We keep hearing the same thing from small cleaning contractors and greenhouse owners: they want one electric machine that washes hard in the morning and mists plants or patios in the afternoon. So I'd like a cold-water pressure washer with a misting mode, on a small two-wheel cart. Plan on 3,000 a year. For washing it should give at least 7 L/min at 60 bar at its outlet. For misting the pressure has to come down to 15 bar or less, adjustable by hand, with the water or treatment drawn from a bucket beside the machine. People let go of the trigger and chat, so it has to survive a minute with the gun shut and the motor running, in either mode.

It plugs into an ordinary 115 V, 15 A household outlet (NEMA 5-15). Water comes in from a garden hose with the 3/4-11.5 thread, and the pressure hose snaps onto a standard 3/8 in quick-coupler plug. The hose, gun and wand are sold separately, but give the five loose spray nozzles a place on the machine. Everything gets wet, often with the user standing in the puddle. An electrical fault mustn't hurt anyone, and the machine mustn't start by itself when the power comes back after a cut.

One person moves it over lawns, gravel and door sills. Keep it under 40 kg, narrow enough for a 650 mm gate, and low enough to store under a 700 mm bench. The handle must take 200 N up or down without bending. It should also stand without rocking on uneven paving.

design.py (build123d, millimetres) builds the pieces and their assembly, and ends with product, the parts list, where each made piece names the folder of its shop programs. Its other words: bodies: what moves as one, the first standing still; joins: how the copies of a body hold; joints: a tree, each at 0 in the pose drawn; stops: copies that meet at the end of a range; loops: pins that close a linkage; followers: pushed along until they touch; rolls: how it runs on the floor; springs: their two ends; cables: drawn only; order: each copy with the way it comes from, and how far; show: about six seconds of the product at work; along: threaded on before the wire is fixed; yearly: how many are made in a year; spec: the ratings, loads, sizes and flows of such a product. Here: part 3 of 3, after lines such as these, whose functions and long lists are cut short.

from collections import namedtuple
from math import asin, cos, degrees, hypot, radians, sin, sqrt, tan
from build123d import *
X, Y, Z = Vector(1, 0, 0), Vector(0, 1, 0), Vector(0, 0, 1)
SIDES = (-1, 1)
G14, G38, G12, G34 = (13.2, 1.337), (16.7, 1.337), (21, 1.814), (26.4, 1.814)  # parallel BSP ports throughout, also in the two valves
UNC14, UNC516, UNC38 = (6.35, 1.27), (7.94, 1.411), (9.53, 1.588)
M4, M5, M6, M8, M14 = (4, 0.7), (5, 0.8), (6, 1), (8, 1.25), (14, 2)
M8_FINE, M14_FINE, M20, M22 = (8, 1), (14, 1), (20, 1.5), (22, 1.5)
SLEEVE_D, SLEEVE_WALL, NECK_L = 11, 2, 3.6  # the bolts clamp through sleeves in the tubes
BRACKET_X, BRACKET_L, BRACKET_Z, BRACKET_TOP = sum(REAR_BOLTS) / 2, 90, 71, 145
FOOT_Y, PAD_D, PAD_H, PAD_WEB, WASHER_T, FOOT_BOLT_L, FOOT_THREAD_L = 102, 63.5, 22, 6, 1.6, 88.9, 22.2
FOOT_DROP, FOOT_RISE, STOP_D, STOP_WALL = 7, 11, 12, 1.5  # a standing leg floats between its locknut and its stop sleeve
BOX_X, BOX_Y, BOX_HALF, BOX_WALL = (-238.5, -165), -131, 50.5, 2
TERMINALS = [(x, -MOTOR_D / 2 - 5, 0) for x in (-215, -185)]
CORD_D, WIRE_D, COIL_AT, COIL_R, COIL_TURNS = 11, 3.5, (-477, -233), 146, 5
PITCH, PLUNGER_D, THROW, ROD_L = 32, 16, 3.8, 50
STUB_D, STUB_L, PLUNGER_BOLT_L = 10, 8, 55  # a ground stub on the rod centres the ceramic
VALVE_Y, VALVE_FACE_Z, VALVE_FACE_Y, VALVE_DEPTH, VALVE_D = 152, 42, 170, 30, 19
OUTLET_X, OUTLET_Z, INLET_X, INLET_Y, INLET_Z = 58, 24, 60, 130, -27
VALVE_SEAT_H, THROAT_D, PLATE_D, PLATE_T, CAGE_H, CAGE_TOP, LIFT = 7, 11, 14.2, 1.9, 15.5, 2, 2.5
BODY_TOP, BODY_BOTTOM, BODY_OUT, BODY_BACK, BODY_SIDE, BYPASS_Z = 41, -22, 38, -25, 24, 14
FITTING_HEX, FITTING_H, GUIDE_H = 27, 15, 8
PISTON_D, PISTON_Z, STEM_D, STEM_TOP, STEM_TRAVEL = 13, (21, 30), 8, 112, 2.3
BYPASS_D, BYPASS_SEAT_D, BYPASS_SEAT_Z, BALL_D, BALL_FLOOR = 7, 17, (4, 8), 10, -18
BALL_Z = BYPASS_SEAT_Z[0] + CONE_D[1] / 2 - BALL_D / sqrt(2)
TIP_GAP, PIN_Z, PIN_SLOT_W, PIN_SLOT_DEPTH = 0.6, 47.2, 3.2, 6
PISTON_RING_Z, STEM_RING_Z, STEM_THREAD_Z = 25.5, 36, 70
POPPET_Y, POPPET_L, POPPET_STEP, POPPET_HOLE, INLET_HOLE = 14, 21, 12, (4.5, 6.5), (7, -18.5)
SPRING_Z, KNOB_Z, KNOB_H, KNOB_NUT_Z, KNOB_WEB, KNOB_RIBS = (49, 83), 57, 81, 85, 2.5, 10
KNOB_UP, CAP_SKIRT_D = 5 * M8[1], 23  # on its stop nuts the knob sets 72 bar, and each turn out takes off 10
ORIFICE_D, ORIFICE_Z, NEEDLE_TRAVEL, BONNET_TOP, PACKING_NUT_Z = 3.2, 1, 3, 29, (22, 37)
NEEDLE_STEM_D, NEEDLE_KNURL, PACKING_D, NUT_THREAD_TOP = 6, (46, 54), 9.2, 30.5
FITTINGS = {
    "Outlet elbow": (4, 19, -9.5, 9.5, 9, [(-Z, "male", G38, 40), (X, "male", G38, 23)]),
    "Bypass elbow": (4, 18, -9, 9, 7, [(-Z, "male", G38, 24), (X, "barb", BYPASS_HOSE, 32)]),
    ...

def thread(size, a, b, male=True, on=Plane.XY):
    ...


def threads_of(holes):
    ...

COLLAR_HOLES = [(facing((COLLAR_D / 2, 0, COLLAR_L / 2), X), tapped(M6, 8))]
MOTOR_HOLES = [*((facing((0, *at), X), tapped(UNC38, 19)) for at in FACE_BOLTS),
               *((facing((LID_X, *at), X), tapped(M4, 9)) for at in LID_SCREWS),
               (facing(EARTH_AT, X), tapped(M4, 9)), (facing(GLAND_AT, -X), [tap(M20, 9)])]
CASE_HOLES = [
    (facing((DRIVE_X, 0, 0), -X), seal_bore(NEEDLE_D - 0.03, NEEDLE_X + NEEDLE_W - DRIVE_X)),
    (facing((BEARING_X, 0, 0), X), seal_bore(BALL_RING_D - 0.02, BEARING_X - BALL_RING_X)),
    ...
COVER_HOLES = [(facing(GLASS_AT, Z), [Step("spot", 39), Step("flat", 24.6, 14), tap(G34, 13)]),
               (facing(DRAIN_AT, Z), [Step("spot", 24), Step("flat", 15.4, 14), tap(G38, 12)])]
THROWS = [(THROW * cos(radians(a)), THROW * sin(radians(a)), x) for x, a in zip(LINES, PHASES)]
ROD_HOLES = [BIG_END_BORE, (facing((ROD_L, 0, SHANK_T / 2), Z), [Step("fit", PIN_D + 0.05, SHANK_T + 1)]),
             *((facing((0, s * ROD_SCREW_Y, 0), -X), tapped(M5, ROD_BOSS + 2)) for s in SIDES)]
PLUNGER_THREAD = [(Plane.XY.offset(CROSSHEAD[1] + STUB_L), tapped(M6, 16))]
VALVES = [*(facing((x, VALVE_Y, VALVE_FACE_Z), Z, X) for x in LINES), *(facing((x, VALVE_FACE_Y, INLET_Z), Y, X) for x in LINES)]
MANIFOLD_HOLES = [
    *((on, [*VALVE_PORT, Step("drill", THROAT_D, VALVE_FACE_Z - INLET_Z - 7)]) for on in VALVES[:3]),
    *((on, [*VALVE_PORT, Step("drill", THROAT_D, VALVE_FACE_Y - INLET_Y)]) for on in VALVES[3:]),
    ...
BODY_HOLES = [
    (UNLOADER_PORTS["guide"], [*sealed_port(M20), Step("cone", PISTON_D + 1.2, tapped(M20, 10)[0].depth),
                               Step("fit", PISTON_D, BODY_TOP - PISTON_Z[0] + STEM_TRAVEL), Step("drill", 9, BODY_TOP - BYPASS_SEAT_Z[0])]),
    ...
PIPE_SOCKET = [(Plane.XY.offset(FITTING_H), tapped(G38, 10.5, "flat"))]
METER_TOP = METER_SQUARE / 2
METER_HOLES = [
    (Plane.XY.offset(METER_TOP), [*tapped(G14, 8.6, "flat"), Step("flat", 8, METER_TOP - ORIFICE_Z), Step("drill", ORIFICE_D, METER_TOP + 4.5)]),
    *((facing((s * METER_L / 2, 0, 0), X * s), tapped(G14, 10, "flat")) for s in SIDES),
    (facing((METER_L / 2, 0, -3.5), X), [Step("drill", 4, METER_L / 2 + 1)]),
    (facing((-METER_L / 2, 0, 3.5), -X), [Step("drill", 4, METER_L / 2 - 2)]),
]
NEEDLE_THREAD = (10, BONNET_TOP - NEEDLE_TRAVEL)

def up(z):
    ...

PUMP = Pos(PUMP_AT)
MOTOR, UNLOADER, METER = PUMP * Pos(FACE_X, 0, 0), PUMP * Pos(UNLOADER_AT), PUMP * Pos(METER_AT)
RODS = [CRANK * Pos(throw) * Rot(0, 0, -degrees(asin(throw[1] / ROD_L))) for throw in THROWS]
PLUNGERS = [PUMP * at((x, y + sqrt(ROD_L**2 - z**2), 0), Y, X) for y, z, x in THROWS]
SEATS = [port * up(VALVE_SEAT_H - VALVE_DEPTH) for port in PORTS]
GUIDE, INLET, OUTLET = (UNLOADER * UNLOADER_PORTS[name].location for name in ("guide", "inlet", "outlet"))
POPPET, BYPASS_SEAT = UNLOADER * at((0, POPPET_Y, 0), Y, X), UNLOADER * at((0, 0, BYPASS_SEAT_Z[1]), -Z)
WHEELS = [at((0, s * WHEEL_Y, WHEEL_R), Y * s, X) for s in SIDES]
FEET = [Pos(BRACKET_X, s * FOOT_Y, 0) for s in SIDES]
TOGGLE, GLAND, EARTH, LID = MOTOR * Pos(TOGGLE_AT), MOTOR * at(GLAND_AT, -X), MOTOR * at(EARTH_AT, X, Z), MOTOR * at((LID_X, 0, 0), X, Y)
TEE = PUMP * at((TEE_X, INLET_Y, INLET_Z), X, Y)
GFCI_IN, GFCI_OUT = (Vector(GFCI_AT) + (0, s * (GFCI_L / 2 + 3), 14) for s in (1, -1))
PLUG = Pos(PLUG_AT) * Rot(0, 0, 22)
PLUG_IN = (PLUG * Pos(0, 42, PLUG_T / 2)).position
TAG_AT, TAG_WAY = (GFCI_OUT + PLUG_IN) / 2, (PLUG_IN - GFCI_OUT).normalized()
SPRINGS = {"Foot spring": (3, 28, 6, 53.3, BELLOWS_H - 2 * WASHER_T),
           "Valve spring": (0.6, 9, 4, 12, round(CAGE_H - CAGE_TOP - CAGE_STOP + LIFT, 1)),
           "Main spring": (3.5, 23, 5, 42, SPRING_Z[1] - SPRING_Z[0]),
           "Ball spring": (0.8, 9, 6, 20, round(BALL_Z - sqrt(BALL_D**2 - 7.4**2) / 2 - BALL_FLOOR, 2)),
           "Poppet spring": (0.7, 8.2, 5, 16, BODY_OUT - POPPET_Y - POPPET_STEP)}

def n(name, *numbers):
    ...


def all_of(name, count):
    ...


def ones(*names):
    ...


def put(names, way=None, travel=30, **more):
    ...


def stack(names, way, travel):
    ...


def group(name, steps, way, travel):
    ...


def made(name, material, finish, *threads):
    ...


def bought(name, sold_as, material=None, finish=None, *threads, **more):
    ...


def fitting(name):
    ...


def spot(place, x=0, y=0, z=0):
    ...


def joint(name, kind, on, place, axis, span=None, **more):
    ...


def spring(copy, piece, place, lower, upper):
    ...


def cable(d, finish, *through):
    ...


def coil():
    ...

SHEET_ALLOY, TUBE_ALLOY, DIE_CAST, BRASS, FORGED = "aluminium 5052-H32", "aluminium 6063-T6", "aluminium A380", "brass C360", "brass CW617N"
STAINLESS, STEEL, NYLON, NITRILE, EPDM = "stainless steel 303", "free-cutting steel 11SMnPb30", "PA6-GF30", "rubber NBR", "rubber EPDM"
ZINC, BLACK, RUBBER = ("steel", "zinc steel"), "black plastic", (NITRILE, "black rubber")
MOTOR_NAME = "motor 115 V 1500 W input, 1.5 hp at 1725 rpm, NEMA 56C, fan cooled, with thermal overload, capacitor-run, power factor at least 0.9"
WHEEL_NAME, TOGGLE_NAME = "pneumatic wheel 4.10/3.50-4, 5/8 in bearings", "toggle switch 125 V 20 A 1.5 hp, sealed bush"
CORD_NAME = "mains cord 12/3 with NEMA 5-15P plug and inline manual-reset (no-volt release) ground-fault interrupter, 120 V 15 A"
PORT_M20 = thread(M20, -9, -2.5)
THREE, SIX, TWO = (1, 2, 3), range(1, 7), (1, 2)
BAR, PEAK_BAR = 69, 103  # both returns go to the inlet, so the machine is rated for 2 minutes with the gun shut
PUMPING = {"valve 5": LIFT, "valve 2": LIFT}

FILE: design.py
POPPET_LIFT, KNOB_TURN = BODY_OUT - POPPET_Y - POPPET_L, [0, 360 * KNOB_UP / M8[1]]
VALVE_WAYS = [on.z_dir for on in VALVES]
CORD_IN, TOGGLE_TABS = spot(GLAND, z=-10), [spot(TOGGLE, x=9.5 * s, z=-BOX_WALL - 22) for s in SIDES]

PUMP_STEPS = [
    put(["Crankcase-1"]),
    *(step for i in THREE for step in group(f"crosshead {i}", [
        put(n("Plunger rod", i)), put(n("Connecting rod", i), -Y, 25), put(n("Wrist pin", i), X, 25)], -Y, 150)),
    put(["Crankshaft-1"], -X, 170, aside={f"{name}-{i}": Y * (18 - THROWS[i - 1][0]) for i in THREE for name in ("Connecting rod", "Wrist pin", "Plunger rod")}),
    *(put(names, spot(r, x=-1) - spot(r), 55) for i, r in zip(THREE, RODS)
      for names in (n("Rod cap", i), n("Rod lock washer", 2 * i - 1, 2 * i), n("Rod screw", 2 * i - 1, 2 * i))),
    *stack(("Needle bearing", "Shaft seal", "Motor flange"), -X, 55), *(put(all_of(name, 4), -X, 40) for name in ("Flange lock washer", "Flange screw")),
    put(ones("Bearing inner ring", "Bearing outer ring"), X, 30), *stack(("Snap ring", "Bearing shim", "Bearing seal", "Bearing cover"), X, 20),
    *(put(n(name, 5, 6, 7, 8), X, 25) for name in ("Flange lock washer", "Flange screw")),
    *group("cover", [put(["Crankcase cover-1"]), put(["Cover seal-1"], Y, 10), put(ones("Sight glass", "Drain plug"), -Y, 15)], -Y, 20),

    *(put(all_of(name, 4), -Y, 20) for name in ("Cover lock washer", "Cover screw")), put(["Dipstick-1"], Z, 80),  # oil to the middle of the sight glass
    *(put(all_of(name, 3), Y, 70) for name in ("Oil seal", "Seal retainer", "Plunger", "Copper washer", "Plunger bolt", "Ring washer")),
    *group("manifold", [
        put(["Manifold-1"]), put(n("Water seal", 4, 5, 6), -Y, 25),
        *(step for i in THREE for step in group(f"ring {i}", [put(n("Pressure ring", i)), put(n("Ring seal", i), Y, 15), put(n("Water seal", i), -Y, 10)], -Y, 20)),
        *(step for i, way in zip(SIX, VALVE_WAYS) for step in (
            *group(f"cartridge {i}", [put(n("Valve seat", i)), put(n("Seat seal", i), -way, 5),
                                      *(put(n(name, i), way, 20) for name in ("Valve plate", "Valve spring", "Valve cage"))], way, 40),
            put(n("Plug seal", i), way, 10), put(n("Valve plug", i), way, 20)))], Y, 60),
    put(all_of("Manifold lock washer", 2), Y), put(all_of("Manifold screw", 2), Y, 70),
    *stack(("Outlet elbow", "Inlet adapter", "Inlet tee", "Inlet elbow"), X, 20), *stack(("Inlet swivel", "Screen washer"), Y, 20),
    *group("unloader", [
        put(["Unloader body-1"]), *stack(("Bypass seat seal", "Bypass seat", "Ball", "Ball spring"), -Z, 40), put(["Port seal-2"], -Z), put(["Inlet fitting-1"], -Z),
        *group("check", [put(["Poppet-1"]), put(["Poppet seal-1"], -Y, 10)], Y, 30), put(["Poppet spring-1"], Y),
        put(["Port seal-3"], Y), *stack(("Outlet fitting", "Discharge nipple"), Y, 20),
        *group("piston", [put(["Piston stem-1"]), *stack(("Piston seal", "Backup ring"), -Z, 25), put(["Stem seal-1"], Z, 80)], Z, 45),
        *stack(("Port seal", "Stem guide"), Z, 85), put(["Cross pin-1"], X, 30), put(["Stop nut-2"], Z, 45), put(["Stop nut-1"], Z, 45),
        *stack(("Main spring", "Knob washer"), Z, 65),
        *group("knob", [put(["Knob nut-1"]), put(["Unloader knob-1"], Z, 60)], Z, 60),  # not slid on: it is moulded over its nut
        *stack(("Knob locknut", "Knob cap"), Z, 50), put(["Port plug-1"], -X, 15), put(["Bypass elbow-1"], X, 15)], Z, 20),
    *stack(("Inlet bushing", "Outlet bushing", "Close nipple"), -X, 15),
    *group("metering valve", [put(["Metering body-1"]), *stack(("Bonnet washer", "Bonnet", "Needle", "Packing washer"), Z, 40), put(["Packing washer-2"], Z, 40),
                              *stack(("Packing", "Packing nut"), Z, 40), *stack(("Valve extension", "Valve elbow"), -X, 15)], -X, 15),
    put(["Cross knob-1"], Z, 15), put(["Return elbow-1"], -X, 15),
    *(step for hose, way in (("Bypass", -Y), ("Return", -Z))
      for step in group(f"{hose} line", [put(n(f"{hose} hose")), put(all_of(f"{hose} clamp", 2), -way, 15)], way, 25)),
]

# Pressure hose, gun, wand and nozzles are bought, and go on at the discharge nipple
# The suction hose with foot valve is bought too; it lies loose in the box and is not drawn
product = {
    "name": "Electric pressure washer with misting mode",
    "yearly": 3000,
    "pieces": {
        **made("Base", SHEET_ALLOY, "aluminium"), **made("Foot bracket", SHEET_ALLOY, "aluminium"), **made("Axle holder", SHEET_ALLOY, "aluminium"),
        **made("Handle", TUBE_ALLOY, "aluminium"), **made("Bumper", TUBE_ALLOY, "aluminium"), **made("Spacer", TUBE_ALLOY, "aluminium"),
        **made("Sleeve", TUBE_ALLOY, "aluminium"), **made("Stop sleeve", TUBE_ALLOY, "aluminium"), **made("Seal retainer", TUBE_ALLOY, "aluminium"),
        **made("Lid gasket", "foam", "black rubber"),
        **made("Axle", STEEL, "zinc steel"), **made("Collar", STEEL, "zinc steel", *threads_of(COLLAR_HOLES)),
        **made("Foot pad", EPDM, "black rubber"), **made("Bellows", EPDM, "black rubber"), **made("Box lid", SHEET_ALLOY, "aluminium"),
        **{k: v for name in SPRINGS for k, v in made(name, "stainless steel 304", "stainless steel").items()},
        **made("Crankcase", DIE_CAST, "aluminium", *threads_of(CASE_HOLES)), **made("Crankcase cover", DIE_CAST, "aluminium", *threads_of(COVER_HOLES)),
        **made("Motor flange", DIE_CAST, "aluminium"), **made("Bearing cover", "stainless steel 304", "stainless steel"),
        **made("Crankshaft", "alloy steel 42CrMo4", "steel"), **made("Connecting rod", DIE_CAST, "aluminium", *threads_of(ROD_HOLES)),
        **made("Rod cap", DIE_CAST, "aluminium"), **made("Plunger rod", STAINLESS, "stainless steel", *threads_of(PLUNGER_THREAD)),
        **made("Manifold", FORGED, "brass", *threads_of(MANIFOLD_HOLES)), **made("Pressure ring", BRASS, "brass"),
        **made("Valve seat", STAINLESS, "stainless steel"), **made("Valve plate", "stainless steel 304", "stainless steel"),
        **made("Valve cage", "acetal (POM)", "white plastic"), **made("Valve plug", BRASS, "brass", thread(M22, -9, -2.5)),
        **made("Unloader body", FORGED, "brass", *threads_of(BODY_HOLES)), **made("Bypass seat", "stainless steel 420", "stainless steel"),
        **made("Inlet fitting", BRASS, "brass", PORT_M20, *threads_of(PIPE_SOCKET)), **made("Outlet fitting", BRASS, "brass", PORT_M20, *threads_of(PIPE_SOCKET)),
        **made("Stem guide", BRASS, "brass", PORT_M20), **made("Poppet", BRASS, "brass"),
        **made("Piston stem", STAINLESS, "stainless steel", thread(M8, STEM_THREAD_Z, STEM_TOP)),
        **made("Unloader knob", NYLON, BLACK), **made("Knob cap", "TPE", BLACK), **made("Cross knob", NYLON, BLACK),
        **made("Metering body", BRASS, "brass", *threads_of(METER_HOLES)),
        **made("Bonnet", BRASS, "brass", thread(G14, METER_TOP - 6.5, METER_TOP - 1), thread(M14_FINE, 23, BONNET_TOP), thread(M8_FINE, METER_TOP - 6.5, BONNET_TOP, False)),
        **made("Packing nut", BRASS, "brass", thread(M14_FINE, PACKING_NUT_Z[0], NUT_THREAD_TOP, False)),
        **made("Needle", STAINLESS, "stainless steel", thread(M8_FINE, *NEEDLE_THREAD)),
        **bought("Rim", WHEEL_NAME, "steel", "light grey paint", grams=650), **bought("Tyre", WHEEL_NAME, "rubber NR", "black rubber", grams=900),
        **bought("Carriage bolt", "carriage bolt 1/4-20 x 1.75 in", *ZINC, thread(UNC14, -NECK_L, -44.5)),
        **bought("Holder bolt", "carriage bolt 1/4-20 x 0.75 in", *ZINC, thread(UNC14, -NECK_L, -19)),
        **bought("Flange nut", "flanged nylon-insert locknut 1/4-20", *ZINC, thread(UNC14, 0, 8, False)),
        **bought("Foot bolt", "hex bolt 5/16-18 x 3.5 in, plain shank", *ZINC, thread(UNC516, FOOT_THREAD_L - FOOT_BOLT_L, -FOOT_BOLT_L)),
        **bought("Motor bolt", "hex bolt 5/16-18 x 1 in", *ZINC, thread(UNC516, 0, -25.4)),
        **bought("Face bolt", "hex bolt 3/8-16 x 1 in with locking patch", *ZINC, thread(UNC38, 0, -25.4)),
        **bought("Locknut", "nylon-insert locknut 5/16-18", *ZINC, thread(UNC516, 0, 8.7, False)),
        **bought("Spring washer", "washer 5/16 x 1.25 in", *ZINC), **bought("Foot washer", "washer 21/64 x 1 in", *ZINC),
        **bought("Bonding washer", "toothed lock washer 5/16 in", *ZINC),
        **bought("Motor washer", "washer 5/16 in SAE", *ZINC), **bought("Face washer", "washer 3/8 in SAE", *ZINC),
        **bought("Grommet", "nozzle grommet for a 17.5 mm hole", EPDM, "black rubber"), **bought("Set screw", "ISO4026 M6x6"),
        **bought("Motor", MOTOR_NAME, "steel", "dark grey paint", *threads_of(MOTOR_HOLES), grams=16500),
        **bought("Motor shaft", MOTOR_NAME, "steel", "steel"), **bought("Key", "parallel key 3/16 in x 35", "steel", "steel"),
        **bought("Toggle switch", TOGGLE_NAME, "bakelite", "chrome", thread((12, 0.75), -BOX_WALL, 7)), **bought("Toggle lever", TOGGLE_NAME, "brass", "chrome"),
        **bought("Switch plate", "on-off plate for a 12 mm bush", "aluminium", "aluminium"),
        **bought("Switch nut", "panel nut M12 x 0.75", "brass", "chrome", thread((12, 0.75), 0, 2.5, False)),
        **bought("Cord gland", "cable gland M20 with cord grip", "PA6", BLACK, thread(M20, 0, -8)),
        **bought("GFCI", CORD_NAME, "PC", "yellow plastic", grams=180), **bought("Mains plug", CORD_NAME, "PVC", BLACK),
        **bought("Cord tag", "wrap-round cord tag", "PVC", "white plastic"),
        **bought("Earth lock washer", "toothed lock washer DIN6797 M4", *ZINC), **bought("Earth lug", "crimp ring terminal M4, 12 AWG", "copper", "tin"),
        **bought("Lid screw", "ISO4762 M4x8", *ZINC), **bought("Earth screw", "ISO4762 M4x8", *ZINC),
        **bought("Cover screw", "ISO4762 M6x16", *ZINC),
        **bought("Flange screw", "ISO4762 M8x20", *ZINC), **bought("Rod screw", "ISO4762 M5x25"), **bought("Manifold screw", "ISO4762 M14x60", *ZINC),
        **{k: v for name, d in (("Rod", 5), ("Cover", 6), ("Flange", 8), ("Manifold", 14))
           for k, v in bought(f"{name} lock washer", f"lock washer DIN7980 M{d}", *ZINC).items()},
        **bought("Plunger bolt", "socket cap screw M6 x 55 A2 with locking patch", "stainless steel 304", "stainless steel", thread(M6, 24 - PLUNGER_BOLT_L, -PLUNGER_BOLT_L)),
        **bought("Wrist pin", "hardened dowel pin ISO8734 8 x 18", "bearing steel 100Cr6", "steel"),
        **bought("Cross pin", "hardened stainless dowel pin ISO8734 3 x 14", "stainless steel 420", "stainless steel"),
        **bought("Ball", "BALL 10", "stainless steel 420", "stainless steel"),
        **bought("Stop nut", "ISO4035 M8", *ZINC), **bought("Knob nut", "ISO4032 M8", *ZINC), **bought("Knob locknut", "ISO7040 M8", *ZINC),
        **bought("Knob washer", "washer 8.4 x 24 x 2", *ZINC), **bought("Packing washer", "sealing washer 6 x 12 x 1.5", "copper", "copper"),
        **bought("Bearing inner ring", "BEARING 6205"), **bought("Bearing outer ring", "BEARING 6205"),
        **bought("Needle bearing", "needle bearing NK40/20", "steel", "steel"), **bought("Snap ring", "circlip DIN471 25", "spring steel", "blackened steel", flexible=True),
        **bought("Shaft seal", "shaft seal 40 x 50 x 7", *RUBBER), **bought("Bearing seal", "steel-cored end cap seal 52 x 7", *RUBBER),
        **bought("Bearing shim", "shim ring DIN988 42 x 52 x 1", "steel", "steel"),
        **bought("Oil seal", "rod seal 20 x 25 x 5", *RUBBER), **bought("Water seal", "U-seal 16 x 24 x 6", *RUBBER),
        **bought("Cover seal", "O-ring 115 x 2.62", *RUBBER), **bought("Ring washer", "shim washer 17 x 28 x 1.5", "stainless steel 304", "stainless steel"),
        **bought("Plunger", "ceramic plunger 16 x 48", "alumina", "white ceramic", grams=32), **bought("Copper washer", "sealing washer 6 x 10 x 1", "copper", "copper"),
        **bought("Sight glass", "oil sight glass G3/4 with gasket", "PC", "clear", thread(G34, 0, -9)), **bought("Drain plug", "screw plug G3/8 with gasket", "brass", "brass", thread(G38, 0, -9)),
        **bought("Dipstick", "vented oil cap with dipstick G3/8 and gasket", "PA6", "red plastic", thread(G38, 0, -9)),
        **bought("Ring seal", "ORING 25.5x1.5"), **bought("Seat seal", "ORING 16.5x1.5"), **bought("Plug seal", "ORING 22x1.5"), **bought("Port seal", "ORING 20x1.5"),
        **bought("Bypass seat seal", "ORING 13.5x1.5"), **bought("Piston seal", "ORING 9.7x2"), **bought("Stem seal", "ORING 5.5x1.5"), **bought("Packing", "ORING 5.6x2"),
        **bought("Backup ring", "scarf-cut back-up ring 10 x 13 x 1.4", "PTFE", "white plastic", flexible=True),
        **bought("Poppet seal", "ORING 5x1.5"), **bought("Bonnet washer", "sealing washer 13.5 x 18 x 1.5", "copper", "copper"),
        **bought("Port plug", "socket pipe plug 1/4 BSP", "brass", "brass", thread(G14, 0, -9)),
        **bought("Discharge nipple", "quick-coupler plug 3/8 in, 3/8 BSP male", "stainless steel 304", "stainless steel", thread(G38, -1, -12)),
        **{k: v for name in FITTINGS for k, v in fitting(name).items()},
        **bought("Screen washer", "garden hose washer with 30 mesh screen", EPDM, "black rubber"),
        **bought("Bypass hose", "push-on hose 3/8 in", *RUBBER), **bought("Return hose", "push-on hose 1/4 in", *RUBBER),
        **bought("Bypass clamp", "worm-drive hose clamp 19", "stainless steel 304", "stainless steel"),
        **bought("Return clamp", "worm-drive hose clamp 12", "stainless steel 304", "stainless steel"),
    },
    "bodies": {
        "frame": ["Base-1"],
        **{f"wheel {i}": [f"Rim-{i}", f"Tyre-{i}"] for i in TWO},
        **{f"foot {i}": [f"{name}-{i}" for name in ("Foot pad", "Foot bolt", "Foot washer", "Spring washer", "Stop sleeve", "Locknut")] for i in TWO},
        "toggle": ["Toggle lever-1"], "interrupter": ["GFCI-1"],
        "crank": ones("Motor shaft", "Key", "Crankshaft", "Bearing inner ring", "Snap ring"),
        **{f"rod {i}": [f"Connecting rod-{i}", f"Rod cap-{i}", *n("Rod screw", 2 * i - 1, 2 * i), *n("Rod lock washer", 2 * i - 1, 2 * i)] for i in THREE},
        **{f"plunger {i}": [f"{name}-{i}" for name in ("Plunger rod", "Wrist pin", "Plunger", "Copper washer", "Plunger bolt")] for i in THREE},
        **{f"valve {i}": [f"Valve plate-{i}"] for i in SIX},
        "stem": [*ones("Piston stem", "Piston seal", "Backup ring", "Stem seal", "Cross pin", "Knob locknut"), *n("Stop nut", 1, 2)],
        "pressure knob": ones("Unloader knob", "Knob nut", "Knob cap", "Knob washer"),
        "ball": ["Ball-1"], "poppet": ones("Poppet", "Poppet seal"), "mist knob": ones("Needle", "Cross knob"),
    },
    "joins": [
        # Seals and the screen washer are sold oversize and drawn as fitted; the needle's knurl in the cross knob is drawn plain
        *([g, "Base-1", "snap"] for g in all_of("Grommet", 5)),
        *([f"Valve cage-{i}", f"Valve seat-{i}", "snap"] for i in SIX), *([f"Foot pad-{i}", f"Foot bolt-{i}", "press"] for i in TWO),
        *([f"Wrist pin-{i}", f"Plunger rod-{i}", "press"] for i in THREE),
        *([seal, "Crankcase-1", "press"] for seal in (*all_of("Oil seal", 3), *ones("Shaft seal", "Needle bearing", "Bearing outer ring", "Bearing seal"))),
        *([*ones(a, b), "press"] for a, b in (("Bearing inner ring", "Crankshaft"), ("Cross pin", "Piston stem"),
                                               ("Knob cap", "Unloader knob"), ("Cross knob", "Needle"), ("Screen washer", "Inlet swivel"))),
        ["Unloader knob-1", "Knob nut-1", "overmould"],
        *([f"{hose} hose-1", other, "clamp"] for hose, barbs in (("Bypass", ("Bypass elbow", "Inlet elbow")), ("Return", ("Valve elbow", "Return elbow")))
          for other in (*ones(*barbs), *all_of(f"{hose} clamp", 2))),
    ],
    "joints": [
        *(joint(f"wheel {i}", "hinge", "frame", WHEELS[i - 1], Y) for i in TWO),
        *(joint(f"foot {i}", "slide", "frame", FEET[i - 1], Z, [-FOOT_DROP, FOOT_RISE]) for i in TWO),  # a leg drops to its locknut only when the handle lifts it
        joint("toggle", "hinge", "frame", TOGGLE * up(2), Y, [-15, 15], holds_by=ones("Toggle switch", "Toggle lever")),
        joint("interrupter", "hinge", "frame", Pos(GFCI_IN), Y, slack=True),
        joint("crank", "hinge", "frame", PUMP, X),
        *(joint(f"rod {i}", "hinge", "crank", RODS[i - 1], X) for i in THREE),
        *(joint(f"plunger {i}", "slide", "frame", PLUNGERS[i - 1], Y) for i in THREE),
        *(joint(f"valve {i}", "slide", "frame", SEATS[i - 1], VALVE_WAYS[i - 1], [0, LIFT], holds_by="load") for i in SIX),
        joint("stem", "slide", "frame", UNLOADER, -Z, [0, STEM_TRAVEL], holds_by="load"),
        joint("ball", "slide", "frame", UNLOADER * up(BALL_Z), -Z, [0, STEM_TRAVEL - TIP_GAP]),
        joint("poppet", "slide", "frame", POPPET, Y, [0, POPPET_LIFT], holds_by="load"),
        joint("pressure knob", "screw", "stem", UNLOADER * up(KNOB_NUT_Z), Z, KNOB_TURN, pitch=M8[1], holds_by=ones("Knob nut", "Piston stem")),
        joint("mist knob", "screw", "frame", METER, Z, [0, 360 * NEEDLE_TRAVEL / M8_FINE[1]], pitch=M8_FINE[1], holds_by=ones("Packing", "Needle")),
    ],
    "loops": [{"between": [f"rod {i}", f"plunger {i}"], "at": spot(PLUNGERS[i - 1]), "axis": X} for i in THREE],
    "followers": [{"joint": "ball", "between": ones("Ball", "Piston stem"), "toward": -1}],
    "stops": [
        *({"joint": f"valve {i}", "at": lift, "between": [f"Valve plate-{i}", f"{stop}-{i}"]} for i in SIX for lift, stop in ((0, "Valve seat"), (LIFT, "Valve cage"))),
        *({"joint": f"foot {i}", "at": FOOT_RISE, "between": [f"Stop sleeve-{i}", f"Spring washer-{i + 2}"]} for i in TWO),
        *({"joint": f"foot {i}", "at": -FOOT_DROP, "between": [f"Locknut-{i}", f"Foot washer-{i + 2}"]} for i in TWO),
        *({"joint": name, "at": value, "between": ones(a, b)} for name, value, a, b in (
            ("stem", 0, "Piston stem", "Stem guide"), ("stem", STEM_TRAVEL, "Piston stem", "Unloader body"), ("poppet", 0, "Poppet", "Unloader body"),
            ("poppet", POPPET_LIFT, "Poppet", "Outlet fitting"),
            ("pressure knob", KNOB_TURN[0], "Knob washer", "Stop nut"), ("pressure knob", KNOB_TURN[1], "Unloader knob", "Knob locknut"),
            ("mist knob", 0, "Needle", "Metering body"), ("mist knob", 360 * NEEDLE_TRAVEL, "Needle", "Packing washer"))),
    ],
    "springs": [
        *(spring(f"Foot spring-{i}", "Foot spring", FEET[i - 1] * up(PAD_H + WASHER_T), f"foot {i}", "frame") for i in TWO),
        # The bellows are covers that fold with the legs and carry no load
        *({"copy": f"Bellows-{i}", "from": [f"foot {i}", spot(FEET[i - 1], z=PAD_H)], "to": ["frame", spot(FEET[i - 1], z=BRACKET_Z)]} for i in TWO),
        *(spring(f"Valve spring-{i}", "Valve spring", SEATS[i - 1] * up(PLATE_T), f"valve {i}", "frame") for i in SIX),
        spring("Main spring-1", "Main spring", UNLOADER * up(SPRING_Z[0]), "frame", "pressure knob"),
        spring("Ball spring-1", "Ball spring", UNLOADER * up(BALL_FLOOR), "frame", "ball"),
        spring("Poppet spring-1", "Poppet spring", POPPET * up(POPPET_STEP), "poppet", "frame"),
    ],
    "rolls": {"along": X, "wheels": [[f"wheel {i}", f"Tyre-{i}"] for i in TWO]},  # the handle lifts the feet off the floor to roll

    "cables": [
        # The 11 m cord is drawn with fewer turns, and runs unbroken through the gland's grip
        cable(CORD_D, "black rubber", (CORD_IN, -X), (spot(GLAND, z=42), -X), ((-235, -86, 160), (-0.7, -0.3, -1)), ((-300, -155, 112), (-0.6, -1, -0.4)),
              ((-385, -268, 72), (-0.8, -0.8, -0.3)), ((-470, -322, 50), (-1, -0.2, -0.4)), ((-545, -305, 12), (-1, 0, -0.3)), ((-545, -360, 6), (1, -0.5, 0)),
              *coil(), ((-578, -140, 63), (-0.6, -0.8, 0)), (GFCI_IN, -Y, "interrupter")),
        cable(CORD_D, "black rubber", (GFCI_OUT, -Y, "interrupter"), (TAG_AT, TAG_WAY), (PLUG_IN, spot(PLUG) - spot(PLUG, y=1))),
        cable(WIRE_D, BLACK, (CORD_IN, X), (TOGGLE_TABS[0], Z)), cable(WIRE_D, BLACK, (TOGGLE_TABS[1], -Z), (spot(MOTOR, *TERMINALS[1]), Y)),
        cable(WIRE_D, "white plastic", (CORD_IN, X), (spot(MOTOR, *TERMINALS[0]), Y)),
        cable(WIRE_D, "green plastic", (CORD_IN, X), (spot(EARTH, x=-15, z=3), Z)),
    ],

    "order": [
        put(["Base-1"]), put(all_of("Grommet", 5), Z, 15),
        *group("power unit", [
            put(ones("Motor", "Motor shaft")), put(ones("Toggle switch", "Toggle lever"), path=[Z * -45, X * 60, Y * -50]), *stack(("Switch plate", "Switch nut"), Z, 30),
            put(["Cord gland-1"], -X, 80), put(ones("GFCI", "Mains plug", "Cord tag"), Z, 50),
            *stack(("Earth lock washer", "Earth lug", "Earth screw"), X, 80),
            *stack(("Lid gasket", "Box lid"), X, 20), put(all_of("Lid screw", 4), X, 20), put(["Key-1"], Y, 90),
            *group("pump", PUMP_STEPS, X, 70),
            *(put(n(name, i, i + 2), path=[X * 27, Z * s * 80]) for name in ("Face washer", "Face bolt") for i, s in zip(TWO, SIDES))], Z, 50),
        *(put(n(name, first + k, first + k + 2), Y * s, 90) for name, first in (("Bonding washer", 1), ("Motor washer", 5), ("Locknut", 3)) for k, s in enumerate(SIDES)),
        put(n("Motor washer", 1, 2, 3, 4), -Z, 60), put(all_of("Motor bolt", 4), -Z, 80), put(all_of("Axle holder", 2), -Z, 60),
        *group("feet", [put(["Foot bracket-1"]), *(step for i in TWO for step in (
            *group(f"leg {i}", [put(n("Foot bolt", i)), *(put(n(name, k), Z, 100) for name, k in (
                ("Foot washer", i), ("Foot pad", i), ("Spring washer", i), ("Stop sleeve", i), ("Foot spring", i), ("Spring washer", i + 2), ("Bellows", i)))], -Z, 50),
            put(n("Foot washer", i + 2), Z, 75), put(n("Locknut", i), Z, 75)))], -Z, 60),
        *(step for name, k, way in (("Bumper", 1, -X), ("Handle", 3, X))
          for step in group(name.lower(), [put(n(name)), put(n("Sleeve", k, k + 1), -Y), put(n("Sleeve", k + 4, k + 5), Y)], way, 130)),
        *(step for i, s in zip(TWO, SIDES) for step in (
            put(n("Carriage bolt", *range(4 * i - 3, 4 * i + 1)) + n("Holder bolt", i), Y * s, 50),
            put(n("Flange nut", *range(4 * i - 3, 4 * i + 1), 8 + i), path=[Y * -s * 45, Z * -25, X * -100, Z * -120]))),
        put(["Axle-1"], -Y, 400),
        *(step for i, s in zip(TWO, SIDES) for step in (
            put(n("Spacer", i), Y * s, 140), put([f"Rim-{i}", f"Tyre-{i}"], Y * s, 100), put(n("Collar", i), Y * s, 60), put(n("Set screw", i), path=[X * 10, Y * s * 60]))),
    ],
    "show": [
        {"move": {"roll": 200}, "seconds": 1}, {"move": {"toggle": 15}, "seconds": 0.4},
        {"move": {"crank": 720, "poppet": POPPET_LIFT, "pressure knob": 1080}, "seconds": 2, "steady": True},
        {"move": {"crank": 1080, "poppet": 0, "stem": STEM_TRAVEL}, "seconds": 1, "steady": True},
        {"move": {"crank": 1800, "poppet": POPPET_LIFT, "stem": 0, "mist knob": 1080}, "seconds": 2, "steady": True},
    ],
    "spec": {
        "volts": 115, "watts": 1500, "grams": 35000,
        "mates": [["Motor flange-1", "PCD 149.2"], ["Manifold-1", "G1/2"]],
        "work": [{"drive": "crank", "by": "motor", "out": "plunger 1", "travel": 2 * THROW, "newtons": 1390, "rated": 6200}],
        "loads": [*({"in": name, "bar": PEAK_BAR} for name in ones("Manifold", "Unloader body", "Metering body")), {"joint": "crank", "newton_metres": 6.2},
                  *({"on": "Handle-1", "newtons": 200, "way": Z * s} for s in SIDES)],
        "flows": [
            {"of": "water", "bar": BAR, "in": spot(TEE, x=28), "out": spot(OUTLET, z=FITTING_H + 26), "bore": 6,
             "open": {**PUMPING, "poppet": POPPET_LIFT}, "shut": {**PUMPING, "poppet": 0}},
            {"of": "water", "bar": BAR, "in": spot(PUMP, PITCH / 2, VALVE_Y, OUTLET_Z), "out": spot(TEE, x=28), "open": {"mist knob": 1080}, "shut": {"mist knob": 0}},
            {"of": "water", "bar": BAR, "in": spot(PUMP, PITCH / 2, VALVE_Y, OUTLET_Z), "out": spot(TEE, x=28),
             "open": {"stem": STEM_TRAVEL, "ball": STEM_TRAVEL - TIP_GAP}, "shut": {"stem": 0}},
        ],
    },
}
